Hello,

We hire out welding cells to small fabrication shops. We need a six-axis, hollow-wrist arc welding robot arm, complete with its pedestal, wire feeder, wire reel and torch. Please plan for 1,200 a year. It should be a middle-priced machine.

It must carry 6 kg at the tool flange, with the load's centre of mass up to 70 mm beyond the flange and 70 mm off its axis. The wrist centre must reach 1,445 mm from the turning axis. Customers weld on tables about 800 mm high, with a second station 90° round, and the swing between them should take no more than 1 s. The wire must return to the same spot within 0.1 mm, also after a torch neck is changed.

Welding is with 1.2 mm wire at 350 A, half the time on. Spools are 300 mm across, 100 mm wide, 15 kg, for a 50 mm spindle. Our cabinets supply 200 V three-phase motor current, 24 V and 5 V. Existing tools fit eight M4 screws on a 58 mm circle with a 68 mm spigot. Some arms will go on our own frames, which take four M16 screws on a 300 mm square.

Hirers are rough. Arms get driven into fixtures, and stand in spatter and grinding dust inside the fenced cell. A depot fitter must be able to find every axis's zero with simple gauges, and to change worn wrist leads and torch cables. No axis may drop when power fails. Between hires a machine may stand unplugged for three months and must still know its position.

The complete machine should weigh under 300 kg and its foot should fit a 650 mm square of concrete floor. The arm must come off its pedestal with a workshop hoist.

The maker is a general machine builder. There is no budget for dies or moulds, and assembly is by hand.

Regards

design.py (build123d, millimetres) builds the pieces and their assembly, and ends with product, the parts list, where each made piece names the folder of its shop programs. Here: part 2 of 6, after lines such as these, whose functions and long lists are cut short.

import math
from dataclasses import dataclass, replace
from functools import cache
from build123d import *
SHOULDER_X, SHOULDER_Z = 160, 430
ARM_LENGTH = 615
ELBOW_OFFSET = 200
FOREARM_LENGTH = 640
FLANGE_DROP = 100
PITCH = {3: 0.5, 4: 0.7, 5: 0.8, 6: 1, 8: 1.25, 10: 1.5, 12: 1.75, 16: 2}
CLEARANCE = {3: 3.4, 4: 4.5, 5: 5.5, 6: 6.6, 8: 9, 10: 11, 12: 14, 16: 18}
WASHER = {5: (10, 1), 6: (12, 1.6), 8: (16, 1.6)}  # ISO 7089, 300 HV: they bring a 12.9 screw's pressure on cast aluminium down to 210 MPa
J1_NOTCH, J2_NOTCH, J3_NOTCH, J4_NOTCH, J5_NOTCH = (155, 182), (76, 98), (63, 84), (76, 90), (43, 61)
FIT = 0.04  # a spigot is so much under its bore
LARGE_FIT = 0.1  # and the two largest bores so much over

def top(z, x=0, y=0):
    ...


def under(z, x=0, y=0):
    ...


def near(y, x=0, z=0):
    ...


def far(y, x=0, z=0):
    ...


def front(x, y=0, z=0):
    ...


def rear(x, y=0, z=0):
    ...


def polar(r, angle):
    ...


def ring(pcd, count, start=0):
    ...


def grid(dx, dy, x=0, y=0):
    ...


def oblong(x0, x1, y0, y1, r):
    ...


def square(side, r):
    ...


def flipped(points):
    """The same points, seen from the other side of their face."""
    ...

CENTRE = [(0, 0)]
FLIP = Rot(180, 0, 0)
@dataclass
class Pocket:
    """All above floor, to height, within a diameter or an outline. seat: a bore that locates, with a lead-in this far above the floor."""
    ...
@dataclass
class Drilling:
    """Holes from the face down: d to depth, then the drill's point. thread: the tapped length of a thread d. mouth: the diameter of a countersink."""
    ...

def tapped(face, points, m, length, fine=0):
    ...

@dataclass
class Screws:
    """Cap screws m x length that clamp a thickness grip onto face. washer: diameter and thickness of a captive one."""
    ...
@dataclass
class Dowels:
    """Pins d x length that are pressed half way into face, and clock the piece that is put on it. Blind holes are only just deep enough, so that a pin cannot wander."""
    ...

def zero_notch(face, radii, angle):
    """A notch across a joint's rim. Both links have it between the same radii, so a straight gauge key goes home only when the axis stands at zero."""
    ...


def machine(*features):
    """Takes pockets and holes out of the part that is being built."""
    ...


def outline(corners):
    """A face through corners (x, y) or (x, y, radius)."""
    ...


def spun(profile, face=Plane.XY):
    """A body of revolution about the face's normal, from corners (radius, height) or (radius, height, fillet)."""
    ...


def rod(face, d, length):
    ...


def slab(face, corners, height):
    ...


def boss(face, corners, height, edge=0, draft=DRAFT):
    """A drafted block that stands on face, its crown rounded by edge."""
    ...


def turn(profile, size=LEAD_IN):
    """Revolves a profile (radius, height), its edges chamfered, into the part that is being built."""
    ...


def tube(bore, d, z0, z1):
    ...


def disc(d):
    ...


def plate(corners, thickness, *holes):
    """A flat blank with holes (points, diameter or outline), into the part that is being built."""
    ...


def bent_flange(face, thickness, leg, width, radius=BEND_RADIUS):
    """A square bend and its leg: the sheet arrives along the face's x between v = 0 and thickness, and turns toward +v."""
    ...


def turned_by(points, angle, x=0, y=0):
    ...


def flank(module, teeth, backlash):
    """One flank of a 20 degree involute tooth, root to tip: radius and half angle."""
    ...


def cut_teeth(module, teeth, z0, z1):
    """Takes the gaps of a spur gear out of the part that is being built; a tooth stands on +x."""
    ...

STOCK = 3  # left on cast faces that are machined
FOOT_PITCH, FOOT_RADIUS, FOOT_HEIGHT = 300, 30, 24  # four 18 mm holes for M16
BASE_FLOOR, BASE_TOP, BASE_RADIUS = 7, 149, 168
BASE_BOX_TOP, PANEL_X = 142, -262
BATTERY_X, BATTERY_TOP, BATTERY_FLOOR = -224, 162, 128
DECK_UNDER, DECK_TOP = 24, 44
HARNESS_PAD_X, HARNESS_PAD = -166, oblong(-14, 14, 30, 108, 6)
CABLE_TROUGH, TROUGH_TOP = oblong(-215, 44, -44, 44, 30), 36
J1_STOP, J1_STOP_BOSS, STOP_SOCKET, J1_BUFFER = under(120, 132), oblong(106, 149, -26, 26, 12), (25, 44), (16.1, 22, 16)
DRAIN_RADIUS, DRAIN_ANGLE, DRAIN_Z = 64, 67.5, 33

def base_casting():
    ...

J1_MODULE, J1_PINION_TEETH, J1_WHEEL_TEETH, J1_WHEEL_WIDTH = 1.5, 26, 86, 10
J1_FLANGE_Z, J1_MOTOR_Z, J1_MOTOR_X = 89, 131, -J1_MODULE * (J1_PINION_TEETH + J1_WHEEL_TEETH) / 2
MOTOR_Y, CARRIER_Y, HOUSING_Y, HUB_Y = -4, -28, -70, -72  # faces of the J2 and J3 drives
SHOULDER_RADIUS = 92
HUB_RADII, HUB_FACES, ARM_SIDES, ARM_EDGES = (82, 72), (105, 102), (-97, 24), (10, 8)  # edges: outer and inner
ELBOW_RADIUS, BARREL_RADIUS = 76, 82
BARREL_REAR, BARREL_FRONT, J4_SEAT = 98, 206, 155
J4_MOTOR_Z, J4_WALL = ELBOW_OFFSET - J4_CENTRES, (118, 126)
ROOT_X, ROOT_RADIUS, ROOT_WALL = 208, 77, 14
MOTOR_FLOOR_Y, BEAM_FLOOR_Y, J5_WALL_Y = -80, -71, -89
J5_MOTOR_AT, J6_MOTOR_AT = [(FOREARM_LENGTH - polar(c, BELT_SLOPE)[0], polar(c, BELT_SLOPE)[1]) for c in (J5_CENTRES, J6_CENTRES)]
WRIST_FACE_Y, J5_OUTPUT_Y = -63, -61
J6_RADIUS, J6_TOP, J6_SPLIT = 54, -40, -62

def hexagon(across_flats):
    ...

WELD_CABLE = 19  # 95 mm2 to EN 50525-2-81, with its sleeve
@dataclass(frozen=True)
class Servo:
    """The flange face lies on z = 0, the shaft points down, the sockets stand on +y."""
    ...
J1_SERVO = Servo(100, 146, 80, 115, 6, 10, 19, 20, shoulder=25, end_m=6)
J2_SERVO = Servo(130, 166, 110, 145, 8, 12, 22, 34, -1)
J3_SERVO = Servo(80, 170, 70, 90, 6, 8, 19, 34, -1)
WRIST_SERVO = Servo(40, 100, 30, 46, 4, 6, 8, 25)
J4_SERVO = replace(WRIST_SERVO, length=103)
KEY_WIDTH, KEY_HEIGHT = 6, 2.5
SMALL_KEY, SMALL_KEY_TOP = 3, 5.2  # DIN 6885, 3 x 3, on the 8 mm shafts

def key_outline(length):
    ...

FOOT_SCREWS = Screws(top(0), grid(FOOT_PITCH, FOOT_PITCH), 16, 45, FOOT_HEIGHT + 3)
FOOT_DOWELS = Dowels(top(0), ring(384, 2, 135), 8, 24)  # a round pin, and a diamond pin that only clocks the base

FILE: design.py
# ---------------------------------------------------------------- J1: hollow cycloidal reducer
J1_PILOT, J1_SPIGOT, J1_CASE_TOP, J1_WHEEL_Z = 176, 182, 104, 107
J1_MOTOR = top(J1_MOTOR_Z, J1_MOTOR_X)
J1_ROTOR = J1_MOTOR.location * Rot(0, 0, 180 / J1_PINION_TEETH)
J1_CARRIER_SCREWS = Screws(under(DECK_TOP), [polar(64, way * a) for a in (15, 50, 85, 120) for way in (1, -1)], 10, 35, DECK_TOP - DECK_UNDER)
J1_CASE_SCREWS = Screws(under(J1_FLANGE_Z), ring(204, 8, 22.5), 8, 35, 22)
J1_CARRIER_DOWEL, J1_CASE_DOWEL = Dowels(top(DECK_TOP), [(64, 0)], 6, 16), Dowels(under(J1_FLANGE_Z), [(0, 102)], 6, 16)
STOP_PIN_D, STOP_PIN_TIP, STOP_PIN_REACH = STOP_SOCKET[0] + 0.03, 16, 65  # H7/r6 in the turret
J1_STOP_PIN = [(0, -STOP_SOCKET[1]), (STOP_PIN_D / 2, -STOP_SOCKET[1]), (STOP_PIN_D / 2, 2), (STOP_PIN_TIP / 2, STOP_PIN_REACH - J1_BUFFER[2] - 4), (STOP_PIN_TIP / 2, STOP_PIN_REACH), (0, STOP_PIN_REACH)]
DRAIN_AT, DRAIN_BORE, DRAIN_O_RING = [polar(DRAIN_RADIUS, DRAIN_ANGLE)], 8, 10
J1_DRAIN = Plane((*polar(BASE_RADIUS, DRAIN_ANGLE), DRAIN_Z), z_dir=(*polar(1, DRAIN_ANGLE), 0))
J1_WHEEL_SCREWS = Screws(top(J1_WHEEL_Z), ring(76, 6), 5, 12, 5)
J1_MOTOR_SCREWS = Screws(J1_MOTOR, J1_SERVO.holes, 6, 20, J1_SERVO.flange)
J1_O_RING, O_RING_CORD, O_RING_GROOVE = 186, 2, 1.55
GREASE_PLUG, PLUG_SUNK, SEALING_RING = (10, 8), 2, (5.2, 9, 1)  # DIN 906 M10x1; DIN 7603
J1_TUBE_D, TUBE_FOOT, BELL_MOUTH, GEAR_HUB, DECK_O_RING = 56, 74, 10, 32, (80, 4)
INPUT_SEAL, TUBE_SEAL, BORE_SEAL, RIM_SEAL = (GEAR_HUB, 47, 7), (J1_TUBE_D, 70, 8), (40, 47, 4), (68, 80, 8)
J1_SEAL = (45, 55, 7)  # wider than the pinion, which goes in through it
# The tube's foot is H7/s6 in the base, and opens in a bell mouth: the leads turn up out of the trough on 47 mm of inner radius.
J1_TUBE = [(25, TROUGH_TOP, BELL_MOUTH), (TUBE_FOOT / 2 + 0.03, TROUGH_TOP), (TUBE_FOOT / 2 + 0.03, DECK_TOP - 3), (DECK_O_RING[0] / 2, DECK_TOP - 3), (DECK_O_RING[0] / 2, DECK_TOP - 0.1),
           (J1_TUBE_D / 2, DECK_TOP - 0.1), (J1_TUBE_D / 2, 135), (J1_TUBE_D / 2 - 1, 138), (25, 138, 1.5)]
J1_LINER = [(23, 62), (24.2, TROUGH_TOP + BELL_MOUTH + 4), (25.04, TROUGH_TOP + BELL_MOUTH + 4), (25.04, 138), (29, 138), (29, 144, 1.5), (23, 144, 4)]
J1_WHEEL = tube(64, J1_MODULE * (J1_WHEEL_TEETH + 2), 0, J1_WHEEL_WIDTH)
J1_WHEEL_CUTS = {"screw holes": J1_WHEEL_SCREWS.holes(top(0)), "counterbores": J1_WHEEL_SCREWS.counterbores(5, top(0))}
# The pinion's step stands 0.5 proud of the shaft's end, so the screw's 9 kN clamp it against the shaft's shoulder: friction carries 15 N m, and the washer shuts the keyway.
J1_PINION_FACE, PINION_STEP, PINION_WASHER = (-24.5, -13), -J1_SERVO.shaft_length - 0.5, (CLEARANCE[6], 27, 5)
PINION_WASHER_AT = J1_MOTOR.offset(PINION_STEP).location * FLIP
J1_PINION = [(14, J1_PINION_FACE[0]), *[(J1_MODULE * (J1_PINION_TEETH + 2) / 2, z) for z in J1_PINION_FACE], (GEAR_HUB / 2, J1_PINION_FACE[1]), (GEAR_HUB / 2, -3),
             (J1_SERVO.shaft / 2, -3), (J1_SERVO.shaft / 2, PINION_STEP), (14, PINION_STEP)]
J1_SEAL_SLEEVE = [(GEAR_HUB / 2 - 0.02, J1_PINION_FACE[1]), (J1_SEAL[0] / 2 - 0.8, J1_PINION_FACE[1]), (J1_SEAL[0] / 2, J1_PINION_FACE[1] + 2), (J1_SEAL[0] / 2, -3), (GEAR_HUB / 2 - 0.02, -3)]


def seal_seat(mouth, seal):
    return Pocket(mouth.offset(-seal[2]), seal[1], seal[2], seat=seal[2])


def grease_port(face, points=CENTRE, depth=16):
    return Drilling(face, points, GREASE_PLUG[0], depth, PLUG_SUNK + GREASE_PLUG[1] + 4, 1)


def o_ring_groove(face, bore):
    return spun(tube(bore - 0.6, bore + 2 * O_RING_CORD + 0.6, -O_RING_GROOVE, 0), face)


def keyway(s, length):
    return slab(under(0), oblong(0, s.shaft / 2 + KEY_HEIGHT + 0.2, -KEY_WIDTH / 2, KEY_WIDTH / 2, 0), length)


def make_j1_carrier():
    with BuildPart() as carrier:
        turn([(29, DECK_TOP), ((J1_PILOT - FIT) / 2, DECK_TOP), ((J1_PILOT - FIT) / 2, 53), (75, 53), (75, J1_CASE_TOP - 6.3), (44.4, J1_CASE_TOP - 6.3), (44.4, 52), (29, 52)])
        machine(J1_CARRIER_SCREWS.threads(), J1_CARRIER_DOWEL.holes(), Pocket(top(DECK_TOP), DRAIN_BORE, J1_CASE_TOP, DRAIN_AT))
    return carrier.part


def make_j1_case():
    r, flange = (J1_SPIGOT - FIT) / 2, J1_FLANGE_Z - J1_CASE_SCREWS.grip
    with BuildPart() as case:
        turn([(75.4, 53.3), (r, 53.3), (r, flange), (111, flange), (111, J1_FLANGE_Z), (r, J1_FLANGE_Z), (r, J1_CASE_TOP), (44.4, J1_CASE_TOP), (44.4, J1_CASE_TOP - 6), (75.4, J1_CASE_TOP - 6)])
        add(o_ring_groove(top(J1_FLANGE_Z), J1_O_RING), mode=Mode.SUBTRACT)
        machine(J1_CASE_SCREWS.holes(), J1_CASE_DOWEL.holes())
        machine(Pocket(under(J1_CASE_TOP), 20, 7, ring(120, 12)))  # the grease's way in among the gears
    return case.part


def make_j1_stop_pin():
    with BuildPart() as pin:
        turn(J1_STOP_PIN, 1)
    return pin.part


def make_j1_centre_shaft():
    with BuildPart() as shaft:
        turn([(29, 52.3), (44, 52.3), (44, J1_WHEEL_Z), (32 - FIT / 2, J1_WHEEL_Z), (32 - FIT / 2, J1_WHEEL_Z + 4), (29, J1_WHEEL_Z + 4)])
        machine(J1_WHEEL_SCREWS.threads())
    return shaft.part


def make_j1_wheel():
    with BuildPart() as wheel:
        turn(J1_WHEEL)
        machine(*J1_WHEEL_CUTS.values())
        cut_teeth(J1_MODULE, J1_WHEEL_TEETH, 0, J1_WHEEL_WIDTH)
    return wheel.part


def make_j1_pinion():
    with BuildPart() as pinion:
        turn(J1_PINION)
        add(keyway(J1_SERVO, -PINION_STEP), mode=Mode.SUBTRACT)
        cut_teeth(J1_MODULE, J1_PINION_TEETH, *J1_PINION_FACE)
    return pinion.part


def make_j1_seal_sleeve():
    with BuildPart() as sleeve:
        turn(J1_SEAL_SLEEVE)
    return sleeve.part


def make_j1_tube_liner():
    with BuildPart() as liner:
        turn(J1_LINER)
    return liner.part


def make_j1_cable_tube():
    with BuildPart() as sleeve:
        turn(J1_TUBE)
    return sleeve.part


# ---------------------------------------------------------------- J2 and J3: coaxial cycloidal reducers whose case turns with the lower arm
CASE_FLANGE_Y, CASE_END_Y = -52, -90
INPUT_END = 79  # from the motor's flange to the end of the input gear


@dataclass(frozen=True)
class Cycloid:
    servo: Servo
    flange: float
    spigot: float
    pilot: float
    case_pcd: float
    case_m: int
    carrier_pcd: float
    carrier_m: int
    housing: float
    motor_face: object  # a diameter or an outline
    at: tuple  # x, z in the link that carries the motor
    along_arm: float
    outlet_at: tuple  # x, z from the hub's middle
    hub_face: float
    notch: tuple
    carrier_washer: tuple = (0, 0)  # none on iron
    blind: bool = False  # the case is screwed to the arm from inside, and the hub stays closed

    @property
    def motor(self):
        return far(MOTOR_Y, *self.at)

    @property
    def case_screws(self):
        if self.blind:
            return Screws(far(HUB_Y, 0, self.along_arm), ring(self.case_pcd, 16, 11.25), self.case_m, 30, CASE_FLANGE_Y - HUB_Y)
        return Screws(near(HUB_Y, 0, self.along_arm), ring(self.case_pcd, 16, 11.25), self.case_m, 35, 21, WASHER[self.case_m])

    @property
    def carrier_screws(self):
        return Screws(far(CARRIER_Y, *self.at), ring(self.carrier_pcd, 8, 22.5), self.carrier_m, 25, 10, self.carrier_washer)

    @property
    def case_dowel(self):
        """The spigots centre case and carrier, so one diamond pin clocks each."""
        return Dowels(near(HUB_Y, 0, self.along_arm), [(0, self.case_pcd / 2)], 6, 16)

    @property
    def carrier_dowel(self):
        return Dowels(near(CARRIER_Y, *self.at), [(0, self.carrier_pcd / 2)], 6, 16)

    @property
    def motor_screws(self):
        return Screws(self.motor, self.servo.holes, self.servo.m, 5 * math.ceil((self.servo.flange + 12) / 5), self.servo.flange)

    @property
    def gear_screw(self):
        return Screws(near(MOTOR_Y - self.servo.shaft_length, *self.at), CENTRE, 5, 55, INPUT_END - self.servo.shaft_length + SEALING_RING[2])

    @property
    def o_ring(self):
        return self.spigot + 2

    @property
    def inlet(self):
        """Grease goes in at the housing's rear, between seal and carrier, and out through the arm's hub."""
        return rear(self.at[0] - self.housing - 1, CARRIER_Y + 7, self.at[1])

    @property
    def outlet(self):
        return near(-self.hub_face, self.outlet_at[0], self.along_arm + self.outlet_at[1])

    @property
    def cuts(self):
        """The seat of reducer and motor in their housing."""
        heads = self.case_m * self.blind
        return {"housing face": Pocket(near(HOUSING_Y, *self.at), 2 * self.housing + 4, STOCK + 1),
                "room for the case flange": Pocket(near(CASE_FLANGE_Y + 2 + heads, *self.at), self.flange + 3, 21 + heads),
                "room for the case": Pocket(near(CARRIER_Y - 3, *self.at), self.spigot + 3, 20),
                "carrier seat": Pocket(near(CARRIER_Y, *self.at), self.pilot, 4, seat=3),
                "motor face": Pocket(self.motor, self.motor_face, 36),
                "motor spigot": Pocket(self.motor.offset(-3), self.servo.spigot, 3, seat=3),
                "seal seat": seal_seat(self.motor.offset(-3), INPUT_SEAL),
                "input bore": Pocket(far(CARRIER_Y - 1, *self.at), GEAR_HUB + 4, 16),
                "carrier counterbores": self.carrier_screws.counterbores(15), "carrier screw holes": self.carrier_screws.holes(),
                "motor threads": self.motor_screws.threads(),
                "carrier dowel seat": self.carrier_dowel.seats(), "housing's zero notch": zero_notch(near(HOUSING_Y, *self.at), self.notch, 180),
                "grease inlet": grease_port(self.inlet), "grease way": Drilling(self.inlet, CENTRE, 6, self.housing - GEAR_HUB / 2)}


# The shoulder's far side is faced down to a step just under the motor, where the tower's wall begins
J2_FACE_REACH, J2_FACE_STEP = SHOULDER_RADIUS + 4, J2_SERVO.size / 2 + 2
J2_MOTOR_FACE = flipped([(-J2_FACE_REACH, -J2_FACE_STEP, 12), (J2_FACE_REACH, -J2_FACE_STEP, 12), *[(way * J2_FACE_REACH, J2_FACE_REACH, SHOULDER_RADIUS) for way in (1, -1)]])
J2_DRIVE = Cycloid(J2_SERVO, 159, 128, 110, 144, 6, 84, 10, SHOULDER_RADIUS, J2_MOTOR_FACE, (SHOULDER_X, SHOULDER_Z), 0, (-43, -23), HUB_FACES[0], J2_NOTCH)
J3_DRIVE = Cycloid(J3_SERVO, 133, 108, 94, 123, 5, 68, 8, ELBOW_RADIUS, 144, (0, 0), ARM_LENGTH, (8, 14), HUB_FACES[1], J3_NOTCH, WASHER[8], blind=True)
J2_MOTOR = J2_DRIVE.motor.location  # sockets underneath
J3_MOTOR = J3_DRIVE.motor.location * Rot(0, 0, 180)  # sockets on top


def make_cycloid_case(c):
    r, bore = (c.spigot - FIT) / 2, c.pilot / 2 + 0.4
    with BuildPart() as case:
        turn([(bore, 4 - CARRIER_Y), (r, 4 - CARRIER_Y), (r, -CASE_FLANGE_Y), (c.flange / 2, -CASE_FLANGE_Y), (c.flange / 2, -HUB_Y), (r, -HUB_Y), (r, -CASE_END_Y),
              (11.4, -CASE_END_Y), (11.4, -CASE_END_Y - 16), (bore, -CASE_END_Y - 16)])
        add(o_ring_groove(top(-HUB_Y), c.o_ring), mode=Mode.SUBTRACT)
        machine(c.case_screws.holes(under(-HUB_Y)) if c.blind else c.case_screws.threads(top(-HUB_Y)), c.case_dowel.seats(top(-HUB_Y)))
    return case.part


def make_cycloid_carrier(c):
    with BuildPart() as carrier:
        turn(tube(GEAR_HUB + 0.8, c.pilot - FIT, -CARRIER_Y, -CASE_END_Y - 16.3))
        machine(c.carrier_screws.threads(under(-CARRIER_Y)), c.carrier_dowel.holes(top(-CARRIER_Y)))
    return carrier.part


def make_input_gear(s):
    with BuildPart() as gear:
        turn([(2.75, -INPUT_END), (11, -INPUT_END), (11, -50), (GEAR_HUB / 2, -42), (GEAR_HUB / 2, -3), (s.shaft / 2, -3), (s.shaft / 2, -s.shaft_length), (2.75, -s.shaft_length)])
        add(keyway(s, s.shaft_length), mode=Mode.SUBTRACT)
    return gear.part


# ---------------------------------------------------------------- belts and pulleys, 3 mm round tooth
BELT_PITCH, BELT_BACK, PITCH_LINE, GAP_WIDTH, GAP_DEPTH = 3, 1.2, 0.38, 2.1, 1.3
J4_TEETH, J5_TEETH, J6_TEETH, J4_BELT_WIDTH, WRIST_BELT_WIDTH = (35, 60), (36, 44), (20, 50), 9, 6
MOTOR_PLATE, PULLEY_HUB, PULLEY_BORE = 5, 18, 8.02


def pulley_radius(teeth):
    return teeth * BELT_PITCH / math.pi / 2 - PITCH_LINE


@dataclass(frozen=True)
class Pulley:
    """Teeth from z = 0 to width, a flange under them, then a hub; the bore has a keyway. Mating pulleys have their flanges on opposite sides."""
    teeth: int
    width: float

    @property
    def profile(self):
        r = pulley_radius(self.teeth)
        return [(PULLEY_BORE / 2, -7.5), (PULLEY_HUB / 2, -7.5), (PULLEY_HUB / 2, -1.5), (r + 1.4, -1.5), (r + 1.4, 0), (r, 0), (r, self.width), (PULLEY_BORE / 2, self.width)]


PULLEY_KEYWAY = SMALL_KEY_TOP + 0.2
# one set screw bears on the key; the other, square to it, on the shaft, and takes the play out of the keyway
SET_SCREW_FACES = [front(PULLEY_HUB / 2, 0, -4.5), far(PULLEY_HUB / 2, 0, -4.5)]
PULLEY_THREADS = [Drilling(face, CENTRE, 3, 7.5, 6) for face in SET_SCREW_FACES]
SET_SCREW_SEATS = [face.offset(tip + 4 - PULLEY_HUB / 2).location for face, tip in zip(SET_SCREW_FACES, (SMALL_KEY_TOP, WRIST_SERVO.shaft / 2))]
J4_MOTOR_PULLEY, J5_MOTOR_PULLEY, J6_MOTOR_PULLEY, J6_PULLEY = Pulley(J4_TEETH[0], 9.8), Pulley(J5_TEETH[0], 7), Pulley(J6_TEETH[0], 7), Pulley(J6_TEETH[1], 7)


def cut_belt_teeth(teeth, z0, z1):
    r = pulley_radius(teeth)
    with PolarLocations(0, teeth):
        add(slab(top(z0), [(r - GAP_DEPTH, -GAP_WIDTH / 2, GAP_WIDTH / 2), (r + 1, -GAP_WIDTH / 2), (r + 1, GAP_WIDTH / 2), (r - GAP_DEPTH, GAP_WIDTH / 2, GAP_WIDTH / 2)], z1 - z0), mode=Mode.SUBTRACT)


def make_pulley(p):
    with BuildPart() as pulley:
        turn(p.profile, 0.3)
        cut_belt_teeth(p.teeth, 0, p.width)
        machine(Pocket(under(p.width), oblong(0, PULLEY_KEYWAY, -SMALL_KEY / 2, SMALL_KEY / 2, 0), p.width + 8), *PULLEY_THREADS)
    return pulley.part


def make_belt(teeth, centres, width):
    """The motor's pulley lies at the origin, the driven one on +x; the belt's teeth are left off"""
    with BuildPart() as belt:
        for back, mode in ((BELT_BACK, Mode.ADD), (0, Mode.SUBTRACT)):
            a, b = [pulley_radius(n) + back for n in teeth]
            c, s = polar(1, math.degrees(math.acos((a - b) / centres)))
            with BuildSketch():
                with BuildLine():
                    small = ThreePointArc((a * c, a * s), (-a, 0), (a * c, -a * s))
                    large = ThreePointArc((centres + b * c, b * s), (centres + b, 0), (centres + b * c, -b * s))
                    Line(small @ 0, large @ 0)
                    Line(small @ 1, large @ 1)
                make_face()
            extrude(amount=width / 2, both=True, mode=mode)
    return belt.part


# ---------------------------------------------------------------- J4: hollow strain wave unit, size 32
J4_UNIT = front(J4_SEAT, 0, ELBOW_OFFSET)
J4_BODY, J4_OUTPUT, J4_OUTPUT_FACE, J4_INPUT_END = 115, 97, 25, -39.5
J4_HUB_X, J4_NECK, J4_TUBE_D, J4_TUBE_BORE, J4_COLLAR, J4_TUBE_X = J4_SEAT + J4_OUTPUT_FACE, 56, 34, 30, 37, (88, ROOT_X + ROOT_WALL)
J4_MOTOR = front(J4_WALL[1] + MOTOR_PLATE, 0, J4_MOTOR_Z)
J4_SEAL, J4_SEAL_SEATS = (45, 52, 4), [under(-32.5), top(J4_OUTPUT_FACE - 2.5)]  # the unit's lip seals, at both ends of its hollow shaft
J4_SHAFT_BORE = J4_SEAL[0] / 2 + 0.45
J4_BELT_X = J4_SEAT + J4_INPUT_END - 5.5
J4_UNIT_SCREWS = Screws(J4_UNIT, ring(132, 12), 5, 20, 11)
J4_HUB_SCREWS = Screws(front(J4_HUB_X), ring(72, 12), 5, 10, 4)
J4_PULLEY_SCREWS = Screws(rear(J4_SEAT + J4_INPUT_END, 0, ELBOW_OFFSET), ring(45, 6), 4, 16, 12)
ROOT_SCREWS = Screws(front(ROOT_X + 3), ring(45, 8, 22.5), 5, 20, ROOT_WALL - 3, WASHER[5])
J4_HUB_DOWEL, ROOT_DOWEL = Dowels(J4_HUB_SCREWS.face, [polar(36, 15)]), Dowels(ROOT_SCREWS.face, [(23.5, 0)])
J4_PLATE_SCREWS = Screws(J4_MOTOR.offset(-MOTOR_PLATE), ring(56, 2), 4, 12, MOTOR_PLATE)
J4_MOTOR_SCREWS = Screws(J4_MOTOR, J4_SERVO.holes, 4, 10, J4_SERVO.flange)
PLATE_THREADS = tapped(top(MOTOR_PLATE), WRIST_SERVO.holes, 4, MOTOR_PLATE + 2)
J4_HUB = [(J4_TUBE_D / 2 - 0.05, 2), (23, 2), (23, -2), (27 - FIT / 2, -2), (27 - FIT / 2, 0), (43, 0), (43, 4), (J4_NECK / 2, 4), (J4_NECK / 2, 31),
          (J4_COLLAR / 2 + 0.2, 31), (J4_COLLAR / 2 + 0.2, ROOT_X - J4_HUB_X), (J4_TUBE_D / 2 - 0.05, ROOT_X - J4_HUB_X)]
# the liner's collar is shut in between hub and forearm
J4_TUBE = [(J4_TUBE_BORE / 2, J4_TUBE_X[0], 1), (J4_TUBE_D / 2, J4_TUBE_X[0]), (J4_TUBE_D / 2, ROOT_X), (J4_COLLAR / 2, ROOT_X), (J4_COLLAR / 2, ROOT_X + 2.8),
           (J4_TUBE_D / 2, ROOT_X + 2.8), (J4_TUBE_D / 2, J4_TUBE_X[1]), (J4_TUBE_BORE / 2, J4_TUBE_X[1], 1)]
J4_HUB_CUTS = {"flange holes": J4_HUB_SCREWS.holes(top(0)), "forearm threads": ROOT_SCREWS.threads(top(31)),
               "flange dowel hole": J4_HUB_DOWEL.through(top(4), 4), "forearm dowel seat": ROOT_DOWEL.seats(top(31))}
# The wrist's leads coil on a smooth drum that covers the hub and its screws; a face seal shuts their chamber.
COIL_CHAMBER = 150
COIL_DRUM = [(43.3, 0.5), (45, 0.5), (45, 11, 4), (30, 11, 3), (30, 27.8), (J4_NECK / 2 - 0.04, 27.8), (J4_NECK / 2 - 0.04, 9.5), (40.7, 9.5), (40.7, 4), (43.3, 4)]
J4_PULLEY_FACE, J4_PULLEY_FLANGE = (0.8, 10.5), 1.5
J4_PULLEY = [(18, 0), (27, 0), (27, -4), (31, -4), (31, J4_PULLEY_FACE[0]), *[(pulley_radius(J4_TEETH[1]), z) for z in J4_PULLEY_FACE], (18, J4_PULLEY_FACE[1])]
J4_MOTOR_PULLEY_AT = J4_MOTOR.offset(J4_BELT_X + 4.8 - J4_MOTOR.origin.X).location * FLIP
J4_PULLEY_CUTS = {"screw holes": Drilling(top(J4_PULLEY_FACE[1]), J4_PULLEY_SCREWS.points, CLEARANCE[4], J4_PULLEY_FACE[1] + 0.5)}


def make_j4_housing():
    r = (J4_BODY - FIT) / 2
    with BuildPart() as case:
        turn([(J4_SHAFT_BORE, -32.5), (r, -32.5), (r, 0), (73.5, 0), (73.5, 11), (r, 11), (r, J4_OUTPUT_FACE - 1), (J4_OUTPUT / 2 + 0.45, J4_OUTPUT_FACE - 1), (J4_OUTPUT / 2 + 0.45, 2), (J4_SHAFT_BORE, 2)])
        machine(J4_UNIT_SCREWS.holes(top(0)), seal_seat(J4_SEAL_SEATS[0], J4_SEAL))
    return case.part


def make_j4_output():
    with BuildPart() as output:
        turn([(J4_SHAFT_BORE, 2.3), (J4_OUTPUT / 2, 2.3), (J4_OUTPUT / 2, J4_OUTPUT_FACE), (27, J4_OUTPUT_FACE), (27, J4_OUTPUT_FACE - 2.5), (J4_SHAFT_BORE, J4_OUTPUT_FACE - 2.5)])
        machine(J4_HUB_SCREWS.threads(top(J4_OUTPUT_FACE)), J4_HUB_DOWEL.seats(top(J4_OUTPUT_FACE)), seal_seat(J4_SEAL_SEATS[1], J4_SEAL))
    return output.part


def make_j4_input():
    with BuildPart() as shaft:
        turn([(18, J4_INPUT_END), (27 - FIT / 2, J4_INPUT_END), (27 - FIT / 2, -32.9), (J4_SEAL[0] / 2, -32.9), (J4_SEAL[0] / 2, J4_OUTPUT_FACE + 1), (18, J4_OUTPUT_FACE + 1)])
        machine(Pocket(under(J4_INPUT_END + J4_PULLEY_SCREWS.reach), 4, 6, J4_PULLEY_SCREWS.points))
    return shaft.part

def make_j4_hub():
    with BuildPart() as hub:
        turn(J4_HUB)
        machine(*J4_HUB_CUTS.values())
    return hub.part


def make_coil_drum():
    with BuildPart() as bobbin:
        turn(COIL_DRUM, 0.3)
    return bobbin.part


def make_face_seal():
    r, lip = COIL_CHAMBER / 2 + 0.1, ROOT_X - BARREL_FRONT + 0.8  # as it is when free
    with BuildPart() as seal:
        turn([(r - 5, -5), (r, -5), (r, 0), (r - 3, 0), (r - 2, lip), (r - 4, lip), (r - 5, -1)], 0.3)
    return seal.part


def make_j4_pulley():
    with BuildPart() as pulley:
        turn(J4_PULLEY, 0.3)
        cut_belt_teeth(J4_TEETH[1], *J4_PULLEY_FACE)
        machine(*J4_PULLEY_CUTS.values())
    return pulley.part


def make_j4_pulley_flange():
    with BuildPart() as flange:
        plate(disc(62), J4_PULLEY_FLANGE, (CENTRE, 36), J4_PULLEY_SCREWS.clearance)
    return flange.part


def make_j4_motor_plate():
    with BuildPart() as mount:
        plate([(-33, -31, 31), (33, -31, 31), (33, 31, 31), (-33, 31, 31)], MOTOR_PLATE, (CENTRE, WRIST_SERVO.spigot + 0.2), (J4_PLATE_SCREWS.points, oblong(-2.25, 2.25, -3.75, 3.75, 2.25)))
        machine(PLATE_THREADS)
    return mount.part


def make_j4_cable_tube():
    with BuildPart() as liner:
        turn(J4_TUBE, 0.3)
    return liner.part


# ---------------------------------------------------------------- J5: flat hollow strain wave unit, size 20
J5_UNIT = near(0, FOREARM_LENGTH)  # heights count outward from the arm's middle plane
J5_FLANGE, J5_SPIGOT, J5_OUTPUT, J5_SEAT, J5_INPUT_END, J5_BORE = 90, 75, 70, 80, 88, 21
J5_BELT_Y, J6_BELT_Y = -94, -105
J5_MOTOR, J6_MOTOR = [Plane((x, MOTOR_FLOOR_Y, z), (0, 0, -1), (0, 1, 0)) for x, z in (J5_MOTOR_AT, J6_MOTOR_AT)]  # sockets toward the elbow
J5_UNIT_SCREWS = Screws(far(-J5_SEAT, FOREARM_LENGTH), ring(83, 12, 15), 3, 16, 10)
WRIST_SCREWS = Screws(far(J5_OUTPUT_Y), ring(59, 6), 4, 35, 28)
WRIST_DOWEL = Dowels(WRIST_SCREWS.face, ring(59, 1, -90))
BEARING_PLATE_SCREWS = Screws(far(J5_OUTPUT_Y - 3), ring(40, 3, -90), 3, 8, 2.8)
J5_PULLEY_SCREWS = Screws(J5_UNIT.offset(J5_INPUT_END), ring(26.5, 4), 3, 12, 6.5)
PLATE_SLOTS = [(-27, 0), (27, 0)]
J5_PLATE_SCREWS, J6_PLATE_SCREWS = [Screws(near(MOTOR_FLOOR_Y, *at), turned_by(PLATE_SLOTS, 90), 4, 12, MOTOR_PLATE) for at in (J5_MOTOR_AT, J6_MOTOR_AT)]
J5_MOTOR_SCREWS, J6_MOTOR_SCREWS = [Screws(face, WRIST_SERVO.holes, 4, 10, WRIST_SERVO.flange) for face in (J5_MOTOR, J6_MOTOR)]
J5_MOTOR_PULLEY_AT = J5_MOTOR.offset(J5_BELT_Y - MOTOR_FLOOR_Y - J5_MOTOR_PULLEY.width / 2).location
J6_MOTOR_PULLEY_AT = J6_MOTOR.offset(J6_BELT_Y - MOTOR_FLOOR_Y + J6_MOTOR_PULLEY.width / 2).location * FLIP
SMALL_INNER_RING, SMALL_OUTER_RING, SMALL_SEAT = (8, 10.6, 5), (10.6, 16, 5), 15.99  # 688, in M7
PINION_INNER_RING, PINION_OUTER_RING = (8, 11.4, 6), (11.4, 19, 6)  # 698
# Each bevel shaft is located by one bearing, on a shim that sets the mesh; its other bearing slides, and a wave washer preloads both.
BEVEL_SHIM, SLIDING = (12, 15.9, 0.2), 0.02
SHAFT_WAVE_WASHER, PINION_WAVE_WASHER = (12.8, 15.6, 0.2, 0.9), (15.3, 18.6, 0.25, 1)
THROUGH_BEARINGS, UPRIGHT_BEARINGS = (63, 92.5), (-67, -30)  # located, sliding
J5_PULLEY_FACE = (2.5, 10)
HARD_COAT = 0.025  # the J5 pulley turns under its sliding bearing, so seat and spigot keep their hard anodising; half of it grows outward
J5_PULLEY_SEAT, J5_PULLEY_SPIGOT = SMALL_OUTER_RING[1] + SLIDING + HARD_COAT, J5_BORE - FIT - HARD_COAT
J5_PULLEY_FLOOR, BEARING_PLATE_FLOOR = THROUGH_BEARINGS[1] - SHAFT_WAVE_WASHER[3] - J5_INPUT_END, THROUGH_BEARINGS[0] + SMALL_OUTER_RING[2] + BEVEL_SHIM[2]
J5_PULLEY = [(6.8, -3), (J5_PULLEY_SPIGOT / 2, -3), (J5_PULLEY_SPIGOT / 2, 0), (23, 0), (23, J5_PULLEY_FACE[0]), *[(pulley_radius(J5_TEETH[1]), z) for z in J5_PULLEY_FACE],
             *[(J5_PULLEY_SEAT / 2, z) for z in (J5_PULLEY_FACE[1], J5_PULLEY_FLOOR)], (6.8, J5_PULLEY_FLOOR)]
J5_PULLEY_CUTS = {"counterbores": J5_PULLEY_SCREWS.counterbores(4, top(0)), "screw holes": J5_PULLEY_SCREWS.holes(top(0))}
BEARING_PLATE = [(SMALL_SEAT / 2, 61.2), (24 - FIT / 2, 61.2), (24 - FIT / 2, 64), (9.8, 64), (9.8, 70), (6.8, 70), (6.8, BEARING_PLATE_FLOOR), (SMALL_SEAT / 2, BEARING_PLATE_FLOOR)]
BEARING_PLATE_HOLES = BEARING_PLATE_SCREWS.holes(under(3 - J5_OUTPUT_Y))
J5_OUTPUT_THREADS = [WRIST_SCREWS.threads(under(-J5_OUTPUT_Y)), BEARING_PLATE_SCREWS.threads(under(3 - J5_OUTPUT_Y))]


def make_j5_housing():
    with BuildPart() as case:
        turn([(J5_OUTPUT / 2 + 0.4, J5_SEAT - 10), (J5_FLANGE / 2, J5_SEAT - 10), (J5_FLANGE / 2, J5_SEAT), ((J5_SPIGOT - FIT) / 2, J5_SEAT), ((J5_SPIGOT - FIT) / 2, J5_SEAT + 5),
              (16.4, J5_SEAT + 5), (16.4, J5_SEAT - 2), (J5_OUTPUT / 2 + 0.4, J5_SEAT - 2)])
        machine(J5_UNIT_SCREWS.holes(under(J5_SEAT)))
    return case.part


def make_j5_output():
    with BuildPart() as output:
        turn([(24, -J5_OUTPUT_Y), ((J5_OUTPUT - FIT) / 2, -J5_OUTPUT_Y), ((J5_OUTPUT - FIT) / 2, J5_SEAT - 2.3), (16.4, J5_SEAT - 2.3), (16.4, 3 - J5_OUTPUT_Y), (24, 3 - J5_OUTPUT_Y)])
        machine(*J5_OUTPUT_THREADS, WRIST_DOWEL.seats(under(-J5_OUTPUT_Y)))
    return output.part


def make_j5_input():
    with BuildPart() as shaft:
        turn(tube(J5_BORE, 32, 4 - J5_OUTPUT_Y, J5_INPUT_END))
        machine(J5_PULLEY_SCREWS.threads(top(J5_INPUT_END)))
    return shaft.part


def make_j5_pulley():
    with BuildPart() as pulley:
        turn(J5_PULLEY, 0.3)
        cut_belt_teeth(J5_TEETH[1], *J5_PULLEY_FACE)
        machine(*J5_PULLEY_CUTS.values())
    return pulley.part


def make_bearing_plate():
    with BuildPart() as holder:
        turn(BEARING_PLATE, 0.3)
        machine(BEARING_PLATE_HOLES)
    return holder.part


@cache
def make_wrist_motor_plate():
    with BuildPart() as mount:
        plate(oblong(-32.5, 32.5, -23, 23, 6), MOTOR_PLATE, (CENTRE, WRIST_SERVO.spigot + 0.2), (PLATE_SLOTS, oblong(-2.25, 2.25, -4.75, 4.75, 2.25)))
        machine(PLATE_THREADS)
    return mount.part


# ---------------------------------------------------------------- J6: shaft through J5, bevel pair, pinion and hollow ring gear
J6_MODULE, BEVEL_TEETH, BEVEL_FACE, J6_PINION_TEETH, J6_RING_TEETH = 0.8, (15, 45), 5.5, 17, 88
PINION_Y = -J6_MODULE * (J6_PINION_TEETH + J6_RING_TEETH) / 2
UPRIGHT_SHAFT = Pos(0, PINION_Y, 0) * Rot(0, 0, -90)
THROUGH_SHAFT = near(0).location * Rot(0, 0, 90)
J6_PULLEY_AT = THROUGH_SHAFT * Pos(0, 0, J6_PULLEY.width / 2 - J6_BELT_Y) * FLIP
BEVEL_BACKLASH = 0.03  # of the lapped pair: 0.04 mm at the wire
SMALL_BEARINGS = [*[THROUGH_SHAFT * Pos(0, 0, z) for z in THROUGH_BEARINGS], UPRIGHT_SHAFT * Pos(0, 0, UPRIGHT_BEARINGS[0])]
PINION_BEARING = UPRIGHT_SHAFT * Pos(0, 0, UPRIGHT_BEARINGS[1])
J6_SHAFT = [(0, 68), (5.2, 68), (5.2, 71), (6.5, 71), (6.5, 86), (5, 86), (5, THROUGH_BEARINGS[1]), (4, THROUGH_BEARINGS[1]), (4, 116), (0, 116)]
J6_SHAFT_SOCKET = Drilling(under(J6_SHAFT[0][1]), CENTRE, 8, 15, reamed=True, mouth=8.6)  # for the bevel pinion's shank
J6_KEY, J6_KEY_LENGTH, PULLEY_SPACER = front(SMALL_KEY_TOP - SMALL_KEY, 0, 110), 10, (8.1, 10.4, 4)
BEVEL_PINS = (77, -12)  # along the two shafts
BEVEL_HUBS = [(10, THROUGH_BEARINGS[0] + PINION_Y), (8, 82 + PINION_Y)], [(12, 17)]  # steps of diameter and distance from the apex
J6_SHAFT_CUTS = {"keyway": Pocket(J6_KEY, key_outline(J6_KEY_LENGTH), 2), "pin hole": Drilling(front(6.5, 0, BEVEL_PINS[0]), CENTRE, 3, 14, reamed=True)}
J6_PINION_FACE, J6_RING_FACE, SCISSOR_FACE, GEAR_ROOF = (-60.5, -48.5), (-60, -52), (-52, -49), -46.5
J6_PINION = [(0, UPRIGHT_BEARINGS[0]), (4, UPRIGHT_BEARINGS[0]), (4, J6_SPLIT), (5, J6_SPLIT), (5, J6_PINION_FACE[0]), *[(J6_MODULE * (J6_PINION_TEETH + 2) / 2, z) for z in J6_PINION_FACE],
             (5, J6_PINION_FACE[1]), (5, UPRIGHT_BEARINGS[1]), (4, UPRIGHT_BEARINGS[1]), (4, -6), (0, -6)]
J6_PINION_CUTS = {"pin hole": Drilling(front(4, 0, BEVEL_PINS[1]), CENTRE, 3, 10, reamed=True)}
THIN_BEARING, THIN_BEARING_Z, WRIST_BORE, SPINDLE_END = (50, 65, 7), (-70, -85), 32, -88  # 71810, back to back
BALL, BALL_COUNT, BALL_TRACK = 3.75, 28, (THIN_BEARING[0] + THIN_BEARING[1]) / 4
J6_SPINDLE = [(WRIST_BORE / 2, SPINDLE_END), (25, SPINDLE_END), (25, -63), (27, -63), (27, J6_RING_FACE[0]), *[(J6_MODULE * (J6_RING_TEETH + 2) / 2, z) for z in J6_RING_FACE],
              (20, J6_RING_FACE[1]), (20, J6_TOP), (WRIST_BORE / 2, J6_TOP)]
J6_BUSH = [(14, -FLANGE_DROP), (WRIST_BORE / 2 - 0.08, -FLANGE_DROP), (WRIST_BORE / 2 - 0.08, J6_SPLIT), (WRIST_BORE / 2 + 0.04, J6_SPLIT + 2), (WRIST_BORE / 2 + 0.04, J6_TOP),
           (19.5, J6_TOP), (19.5, J6_TOP + 4), (14, J6_TOP + 4, 4)]
FLANGE_RECESS_Z, BUSH_CIRCLIP = -95.5, (30.3, 1.5, 3.6, 5.2)  # DIN 471 for 32
BUSH_GROOVE = (BUSH_CIRCLIP[0], WRIST_BORE + 1, FLANGE_RECESS_Z - 1.7, FLANGE_RECESS_Z - 0.1)
FLANGE_SCREWS = Screws(under(SPINDLE_END), ring(41.5, 8, 22.5), 3, 12, 4.3)
# Six springs turn a thin second wheel against the ring gear with 5.7 N m, so that the two pinch the pinion's teeth and the mesh has no play.
SCISSOR_WHEEL = tube(BORE_SEAL[0] + FIT, J6_MODULE * (J6_RING_TEETH + 2), *SCISSOR_FACE)
SCISSOR_SPRING, SPRING_FREE, SPRING_TRACK, SPRING_ANGLES = (2.6, 4, 10), 14, 28, range(0, 360, 60)
SCISSOR_CIRCLIP = (37.5, 1.75, 4.4, 6)  # DIN 471 for 40
SCISSOR_GROOVE = (SCISSOR_CIRCLIP[0], BORE_SEAL[0] + 1, SCISSOR_FACE[1], SCISSOR_FACE[1] + 1.85)


def spring_pockets(face):
    """Each takes half a spring, and bears on one end of it; the two wheels face each other, so theirs bear on opposite ends."""
    _, d, fitted = SCISSOR_SPRING
    shape = oblong(SPRING_TRACK - 3, SPRING_TRACK + 3, -fitted / 2, SPRING_FREE + 1 - fitted / 2, 1)
    return {f"spring pocket {k}": Pocket(face.offset(-d / 2 - 0.05), turned_by(shape, a), d / 2 + 0.05) for k, a in enumerate(SPRING_ANGLES, 1)}


SCISSOR_POCKETS, SPINDLE_POCKETS = spring_pockets(under(SCISSOR_FACE[0])), spring_pockets(top(SCISSOR_FACE[0]))
# The wheel is laid on the free springs and clipped down. A pin spanner winds it two teeth on, and a 3 mm setting pin holds it so until the pinion is in mesh.
SCISSOR_WIND, SETTING_PIN = 2 * 360 / J6_RING_TEETH, [polar(SPRING_TRACK, 90)]
SCISSOR_CUTS = {**SCISSOR_POCKETS, "spanner holes": Drilling(under(SCISSOR_FACE[0]), ring(2 * SPRING_TRACK, 2, 35), 3, 4),
                "setting hole": Drilling(under(SCISSOR_FACE[0]), flipped(SETTING_PIN), 3, 4, reamed=True)}
J6_SPINDLE_CUTS = {"flange threads": FLANGE_SCREWS.threads(), **SPINDLE_POCKETS, "setting hole": Drilling(top(SCISSOR_FACE[0]), SETTING_PIN, 3, 6, reamed=True)}
PRELOAD_SHIM = 0.5  # lapped at fitting to 0.02 under the gap, which preloads the bearings with about 300 N
# tool flange: 68 spigot, 50 recess, eight M4 on 58, one 4 mm pin hole
TOOL_FLANGE = [(25, -FLANGE_DROP), (34, -FLANGE_DROP), (34, -86), (27.5, -86), (27.5, THIN_BEARING_Z[1]), (25.01, THIN_BEARING_Z[1]), (25.01, SPINDLE_END - PRELOAD_SHIM),
               (WRIST_BORE / 2, SPINDLE_END - PRELOAD_SHIM), (WRIST_BORE / 2, FLANGE_RECESS_Z), (25, FLANGE_RECESS_Z)]
FLANGE_PIN = [polar(29, 22.5)]
TOOL_FLANGE_CUTS = {"counterbores": FLANGE_SCREWS.counterbores(6), "screw holes": FLANGE_SCREWS.holes(), "tool threads": tapped(under(-FLANGE_DROP), ring(58, 8), 4, 8),
                    "pin hole": Drilling(under(-FLANGE_DROP), FLANGE_PIN, 4, 6, reamed=True)}
J6_HOUSING_SCREWS = Screws(under(J6_SPLIT), ring(95, 6), 4, 20, 12)
J6_HOUSING_DOWEL = Dowels(J6_HOUSING_SCREWS.face, ring(95, 1, -90))
J6_ZERO = [(0, -49.5)]  # at zero a 4 mm gauge pin passes the torch insulator and enters the housing
GEAR_CHAMBER = 78
J6_HOUSING = [(40, -95), (42.5, -95), (42.5, -82), (J6_RADIUS, -82), (J6_RADIUS, J6_SPLIT), ((GEAR_CHAMBER - FIT) / 2, J6_SPLIT), ((GEAR_CHAMBER - FIT) / 2, -60.6), (32.5, -60.6),
              (32.5, -70), (30.5, -70), (30.5, -78), (32.5, -78), (32.5, -85.5), (36, -85.5), (36, -87), (40, -87)]
J6_HOUSING_CUTS = {"pinion relief": Pocket(top(J6_SPLIT, 0, PINION_Y), 22, 2), "dowel hole": J6_HOUSING_DOWEL.holes(), "zero hole": Drilling(under(-82), J6_ZERO, 4, 6, reamed=True),
                   "pinion bearing seat": Pocket(top(UPRIGHT_BEARINGS[0] - BEVEL_SHIM[2], 0, PINION_Y), SMALL_SEAT, 5.2, seat=5.2),
                   "inner ring relief": Pocket(top(-68, 0, PINION_Y), 12, 1), "counterbores": J6_HOUSING_SCREWS.counterbores(9), "screw holes": J6_HOUSING_SCREWS.holes()}


@cache
def make_bearing_race(bore, d):
    with BuildPart() as race:
        turn(tube(bore, d, 0, THIN_BEARING[2]), 0.3)
        with Locations((0, 0, THIN_BEARING[2] / 2)):
            Torus(BALL_TRACK, BALL / 2 + 0.02, mode=Mode.SUBTRACT)
    return race.part


@cache
def make_bearing_balls():
    with BuildPart() as balls:
        turn(tube(2 * BALL_TRACK - 1.3, 2 * BALL_TRACK + 1.3, 2.8, 5.8), 0.2)  # cage
        with Locations((0, 0, THIN_BEARING[2] / 2)), PolarLocations(BALL_TRACK, BALL_COUNT):
            Sphere(BALL / 2)
    return balls.part


def make_j6_shaft():
    with BuildPart() as shaft:
        turn(J6_SHAFT, 0.3)
        machine(J6_SHAFT_SOCKET, *J6_SHAFT_CUTS.values())
    return shaft.part


def make_j6_key():
    with BuildPart() as key:
        plate(key_outline(J6_KEY_LENGTH), SMALL_KEY)
    return key.part


def make_bevel_gear(teeth, mate, bore, hub, pin_at):
    """A straight bevel gear with its apex at the origin and its hub on +z."""
    cone, delta = J6_MODULE * math.hypot(teeth, mate) / 2, math.atan2(teeth, mate)
    c, s, toe = math.cos(delta), math.sin(delta), 1 - BEVEL_FACE / cone
    side = [polar(r, a) for r, a in flank(J6_MODULE, teeth / c, BEVEL_BACKLASH / 2)]
    side = [(x - J6_MODULE * teeth / c / 2, y) for x, y in [(side[0][0] - 0.4, side[0][1]), *side]]
    heel = [Vector(cone * s + x * c, y, cone * c - x * s) for x, y in side + flipped(side[::-1])]
    root, back = [(cone * s - depth * c, cone * c + depth * s) for depth in (1.25 * J6_MODULE, 1.25 * J6_MODULE + 2 * s)]
    with BuildPart() as gear:
        add(spun([(bore / 2, root[1] * toe), (root[0] * toe, root[1] * toe), root, back, (bore / 2, back[1])]))
        add([spun(tube(bore, d, back[1], end)) for d, end in hub])
        with PolarLocations(0, teeth):
            add(Solid.make_loft([Wire.make_polygon([p * k for p in heel]) for k in (0.995, toe + 0.005)], True))
        machine(Pocket(front(-10, 0, pin_at), 3, 20))
    return gear.part


def make_j6_pinion():
    with BuildPart() as pinion:
        turn(J6_PINION, 0.3)
        cut_teeth(J6_MODULE, J6_PINION_TEETH, *J6_PINION_FACE)
        machine(*J6_PINION_CUTS.values())
    return pinion.part


def make_j6_spindle():
    with BuildPart() as spindle:
        turn(J6_SPINDLE)
        cut_teeth(J6_MODULE, J6_RING_TEETH, *J6_RING_FACE)
        add(spun(tube(*SCISSOR_GROOVE)), mode=Mode.SUBTRACT)
        machine(*J6_SPINDLE_CUTS.values())
    return spindle.part


def make_scissor_wheel():
    with BuildPart() as wheel:
        turn(SCISSOR_WHEEL, 0.3)
        cut_teeth(J6_MODULE, J6_RING_TEETH, *SCISSOR_FACE)
        machine(*SCISSOR_CUTS.values())
    return wheel.part


def make_preload_shim():
    with BuildPart() as shim:
        plate(disc(THIN_BEARING[0] - 1), PRELOAD_SHIM, (CENTRE, WRIST_BORE + 1), FLANGE_SCREWS.clearance)
    return shim.part


def make_j6_cable_bush():
    with BuildPart() as bush:
        turn(J6_BUSH)
        add(spun(tube(*BUSH_GROOVE)), mode=Mode.SUBTRACT)
    return bush.part


def make_tool_flange():
    with BuildPart() as flange:
        turn(TOOL_FLANGE)
        machine(*TOOL_FLANGE_CUTS.values())
    return flange.part


def make_j6_housing():
    with BuildPart() as housing:
        turn(J6_HOUSING)
        machine(*J6_HOUSING_CUTS.values())
    return housing.part


# ---------------------------------------------------------------- base, machined, with its panel, lids and batteries
THIN, THICK, CLAMP_THICKNESS = 2, 4, 6  # plain covers, covers that are tapped M4, and the plates under the cable saddles
UNION_HOLE, COVER_BEVEL = 14.2, 1.5
BOTTOM_SCREWS = Screws(under(BASE_FLOOR), [*ring(312, 6, 30), (-205, 51), (-205, -51)], 4, 8, THIN)
PANEL = rear(PANEL_X)
PANEL_SCREWS = Screws(PANEL, [(u, v) for u in (-70, 20, 110) for v in (23, 129)], 5, 12, THICK)
LID_SCREWS = Screws(top(BATTERY_TOP, BATTERY_X), grid(56, 118), 4, 8, THIN)
PLUGS_AT, WELD_INLET_AT, AIR_INLET_AT, GAS_INLET_AT, FEEDER_SOCKET_AT = [(82, 76), (30, 76)], (-32, 63), (-4, 109), (-27, 109), (-51, 109)
BULKHEAD_PITCHES = (103, 83)  # sizes 16 B for the motors and 10 B for the encoders, so neither plug fits the other's socket
TERMINAL_HOLES, BOOT_HOLES = grid(30, 30), [(-26, -26), (-26, 26), (26, 26)]
BULKHEAD_SCREWS = Screws(PANEL.offset(THICK), [p for at, pitch in zip(PLUGS_AT, BULKHEAD_PITCHES) for p in grid(32, pitch, *at)], 4, 8, 4)
INLET_SCREWS = Screws(PANEL.offset(THICK), turned_by(TERMINAL_HOLES, 0, *WELD_INLET_AT), 4, 8, 4)
INLET_BOOT_SCREWS = Screws(PANEL.offset(THICK), turned_by(BOOT_HOLES, -90, *WELD_INLET_AT), 4, 8, 4)
INLET_BOOT = PANEL.offset(THICK).location * Pos(*WELD_INLET_AT) * Rot(0, 0, -90)
MAIN_BUNDLE, TURRET_GRIP_HOLE = 24, 44
# The harness is tied to a tongue that slides into the trough from the connector box, so the robot stays on its pedestal
TONGUE_WIDTH, TONGUE_LEG, CHAFE_PAD = 24, 42, 2
HARNESS_TIE = (-112, 0, TROUGH_TOP - CHAFE_PAD - MAIN_BUNDLE / 2)
TONGUE = [(HARNESS_PAD_X + THIN, -TONGUE_WIDTH / 2), *[(HARNESS_TIE[0] + 7, way * TONGUE_WIDTH / 2, 2) for way in (-1, 1)], (HARNESS_PAD_X + THIN, TONGUE_WIDTH / 2)]
TIE_NOTCHES = turned_by(ring(TONGUE_WIDTH, 2), 90, HARNESS_TIE[0]), square(6, 1)
TONGUE_SCREWS = Screws(rear(HARNESS_PAD_X), [(0, 58), (0, 74)], 5, 10, THIN)
EARTH_SCREWS = Screws(rear(HARNESS_PAD_X, 0, 96), ring(14, 2), 5, 8, 1)
BOARD_SIZE, BOARD_THICKNESS, BOARD_SPACER = (46, 42), 1.6, 5
BOARD_CELL_SOCKETS, BOARD_ENCODER_SOCKET = [(-17, -8), (17, -8)], (0, 8)
BOARD_SCREWS = Screws(top(BATTERY_FLOOR, BATTERY_X, 27), grid(38, 34), 3, 12, BOARD_SPACER + BOARD_THICKNESS)
BATTERY_SCREWS = Screws(top(BATTERY_FLOOR, BATTERY_X, -32), ring(42, 2), 3, 8, 2)
BATTERY_LEAD_SLOT = Pocket(top(BATTERY_FLOOR - 11, BATTERY_X, -4), oblong(-17, 17, -7, 7, 6.5), 11)  # passes the board's plug
BASE_CUTS = {
    "soles": Pocket(under(0), 2 * FOOT_RADIUS + 4, STOCK + 1, FOOT_SCREWS.points),
    "bottom rim": Pocket(under(BASE_FLOOR), 2 * BASE_RADIUS + 2, STOCK), "bottom tongue": Pocket(under(BASE_FLOOR), oblong(-240, -100, -62, 62, 26), STOCK),
    "screw face": Pocket(under(DECK_UNDER), 156, 2), "tongue groove": Pocket(under(TROUGH_TOP + 4), oblong(-178, -87, -15, 15, 7), 5),
    "carrier screw holes": J1_CARRIER_SCREWS.holes(), "bolt holes": Drilling(under(0), FOOT_SCREWS.points, CLEARANCE[16], FOOT_HEIGHT + 3),
    "bottom cover threads": BOTTOM_SCREWS.threads(),
    "top rim": Pocket(top(BASE_TOP), 2 * BASE_RADIUS + 4, STOCK + 1), "washer seats": Pocket(top(FOOT_HEIGHT), 34, 8, FOOT_SCREWS.points),
    "reducer seat": Pocket(top(DECK_TOP), J1_PILOT + LARGE_FIT, 7, seat=6), "tube flange recess": Pocket(top(DECK_TOP - 3), DECK_O_RING[0] + 10.6, 3), "tube seat": Pocket(top(TROUGH_TOP - 1), TUBE_FOOT, 6, seat=6),
    "drain seal recess": Pocket(top(DECK_TOP - O_RING_GROOVE), DRAIN_O_RING + 2 * O_RING_CORD, 8, DRAIN_AT), "drain well": Drilling(top(DECK_TOP), DRAIN_AT, DRAIN_BORE, DECK_TOP - DRAIN_Z),
    "drain way": replace(grease_port(J1_DRAIN, depth=BASE_RADIUS - DRAIN_RADIUS), point=118),
    "lid face": Pocket(LID_SCREWS.face, oblong(-48, 48, -80, 80, 26), 3), "battery floor": Pocket(top(BATTERY_FLOOR, BATTERY_X), oblong(-26, 26, -51, 51, 7), 3),
    "lid threads": LID_SCREWS.threads(), "board threads": BOARD_SCREWS.threads(), "battery threads": BATTERY_SCREWS.threads(), "lead slot": BATTERY_LEAD_SLOT,
    "panel face": Pocket(PANEL, oblong(-100, 140, -4, 154, 26), 7), "panel threads": PANEL_SCREWS.threads(), "screw tip reliefs": Drilling(PANEL, BULKHEAD_SCREWS.points[:4], 6, 2),
    "harness pad": Pocket(TONGUE_SCREWS.face, oblong(-19, 19, 32, 114, 10.5), 2), "tongue threads": TONGUE_SCREWS.threads(), "earth threads": EARTH_SCREWS.threads(),
    "foot dowel holes": FOOT_DOWELS.holes(), "carrier dowel seat": J1_CARRIER_DOWEL.seats(), "zero notch": zero_notch(top(BASE_TOP), J1_NOTCH, 90)}


def through_threads(points, thickness=THICK, m=4):
    return tapped(top(thickness), points, m, thickness + 3 * PITCH[m])


PANEL_THREADS = through_threads(BULKHEAD_SCREWS.points + INLET_SCREWS.points + INLET_BOOT_SCREWS.points)


def make_base():
    with BuildPart() as base:
        add(base_casting())
        machine(*BASE_CUTS.values())
    return base.part


def make_bottom_cover():
    with BuildPart() as cover:
        with BuildSketch():
            Circle(BASE_RADIUS - 4)
            add(outline(oblong(-232, 0, -58, 58, 24)))
            with Locations(*BOTTOM_SCREWS.points):
                Circle(CLEARANCE[4] / 2, mode=Mode.SUBTRACT)
        extrude(amount=THIN)
    return cover.part


def make_harness_bracket():
    with BuildPart() as bracket:
        plate(TONGUE, THIN, TIE_NOTCHES)
        add(bent_flange(Plane((*TONGUE[0], 0), (-1, 0, 0), (0, 1, 0)), THIN, TONGUE_LEG, TONGUE_WIDTH, THIN))
        machine(TONGUE_SCREWS.holes(rear(HARNESS_PAD_X, 0, -TROUGH_TOP)))
    return bracket.part


def make_chafe_pad():
    with BuildPart() as pad:
        plate(square(TONGUE_WIDTH - 6, 2), CHAFE_PAD)
    return pad.part


def plug_outline(width, length, r):
    return oblong(-width / 2, width / 2, -length / 2, length / 2, r)


def make_connector_panel():
    with BuildPart() as panel:
        plate(oblong(-80, 120, 14, 138, 6), THICK, PANEL_SCREWS.clearance, *[([at], plug_outline(35, pitch - 23, 2)) for at, pitch in zip(PLUGS_AT, BULKHEAD_PITCHES)],
              ([WELD_INLET_AT], 22.5), ([AIR_INLET_AT, GAS_INLET_AT], UNION_HOLE), ([FEEDER_SOCKET_AT], 16.2))
        machine(PANEL_THREADS)
    return panel.part


def make_battery_lid():
    with BuildPart() as lid:
        plate(oblong(-35, 35, -65, 65, 7), THIN, LID_SCREWS.clearance)
    return lid.part


def make_battery_board():
    w, h = BOARD_SIZE
    with BuildPart() as board:
        plate(oblong(-w / 2, w / 2, -h / 2, h / 2, 0), BOARD_THICKNESS, (BOARD_SCREWS.points, 3.2))
    return board.part


def make_battery_pack():
    with BuildPart() as pack:
        plate(oblong(-25, 25, -6, 6, 3), 2, BATTERY_SCREWS.clearance)
        add(slab(near(17), oblong(-17, 17, 1, 18, 8.5), 34))
    return pack.part


def make_bulkhead(pitch):
    with BuildPart() as housing:
        plate(plug_outline(43, pitch + 10, 5), 4, (grid(32, pitch), CLEARANCE[4]))
        add([slab(top(4), plug_outline(43, pitch - 10, 6), 24), slab(top(-8), plug_outline(34, pitch - 24, 2), 8)])
        machine(Pocket(top(18), plug_outline(34.2, pitch - 22.8, 3), 10), Pocket(top(7), plug_outline(20, 2, 0), 5, ring(pitch - 10, 2, 90)))
    return housing.part


def make_plug_hood(pitch):
    end = pitch / 2 - 5
    with BuildPart() as hood:
        add(boss(top(28), plug_outline(43, 2 * end, 10), 56, 6, 2))
        add(slab(top(18), plug_outline(34, pitch - 23, 3), 10))
        add(slab(top(84), hexagon(28), 8))
        turn([(0, 92), (13, 92), (13, 106, 5), (0, 106)])
        with PolarLocations(0, 2):  # spring latches at top and bottom, which hook into the bulkhead housing, and a boss on each side
            add(slab(front(-9, end), [(-2, 52), (-2, 44), (0.2, 44), (0.2, 12), (-0.6, 12), (0.2, 8.5), (1.4, 8.5), (1.4, 52)], 18))
            add(rod(front(19, 0, 46), 8, 4))
    return hood.part


STUD_SEATS, STUD_LENGTH, LUG_PALM, LUG_BARREL = (-18, 14), 13, 3, (17, 35)


@cache
def make_weld_terminal():
    with BuildPart() as terminal:
        plate(square(40, 5), 4, (TERMINAL_HOLES, CLEARANCE[4]))
        turn(tube(0, 22, *STUD_SEATS))
        turn(tube(0, 8, STUD_SEATS[0] - STUD_LENGTH, STUD_SEATS[1] + STUD_LENGTH))
    return terminal.part


BOOT_SPOUT = Plane((0, 0, 26), z_dir=(0.5, -0.3, 0.8))
BOOT_LENGTH = 52


def make_cable_lug():
    toward = Plane((0, 0, STUD_SEATS[1]), (BOOT_SPOUT.z_dir.X, BOOT_SPOUT.z_dir.Y, 0))
    with BuildPart() as lug:
        add([slab(toward, [(-11, -11, 8), (15, -6), (15, 6), (-11, 11, 8)], LUG_PALM), slab(toward, oblong(11.5, 15, -6, 6, 0), 27)])
        add(spun(tube(0, WELD_CABLE, *LUG_BARREL), BOOT_SPOUT))
        machine(Pocket(toward, 8.4, LUG_PALM))
    return lug.part


@cache
def make_terminal_boot():
    with BuildPart() as boot:
        plate(square(64, 6), 4, (BOOT_HOLES, CLEARANCE[4]))
        turn([(0, 4), (32, 4), (31, 54, 18), (0, 54)])
        add(spun([(0, 0), (21, 0), (19, 30), (12.5, BOOT_LENGTH - 8), (12.5, BOOT_LENGTH), (0, BOOT_LENGTH)], BOOT_SPOUT))
        add(spun([(0, 0), (28, 0), (28, 51, 16), (0, 51)]), mode=Mode.SUBTRACT)
        add(spun([(0, 0), (17, 0), (16, 29), (WELD_CABLE / 2, BOOT_LENGTH - 9), (WELD_CABLE / 2, BOOT_LENGTH), (0, BOOT_LENGTH)], BOOT_SPOUT), mode=Mode.SUBTRACT)
    return boot.part


@cache
def make_panel_union(d):
    """A threaded bulkhead body: hexagon and mouth outside, thread inside."""
    with BuildPart() as union:
        turn(tube(4, d, -14, 20))
        add(slab(top(0), hexagon(d + 5), 8))
        machine(Pocket(top(-14), 4, 34), Pocket(top(12), d - 6, 8))
    return union.part


def make_blanking_plug():
    with BuildPart() as plug:
        turn([(0, -9), (7, -9), (7, 0), (11, 0), (11, 2), (0, 2)])
        add(slab(top(2), hexagon(17), 5))
    return plug.part


@cache
def make_panel_nut(d):
    with BuildPart() as nut:
        plate(hexagon(d + 3), 4, (CENTRE, d))
    return nut.part
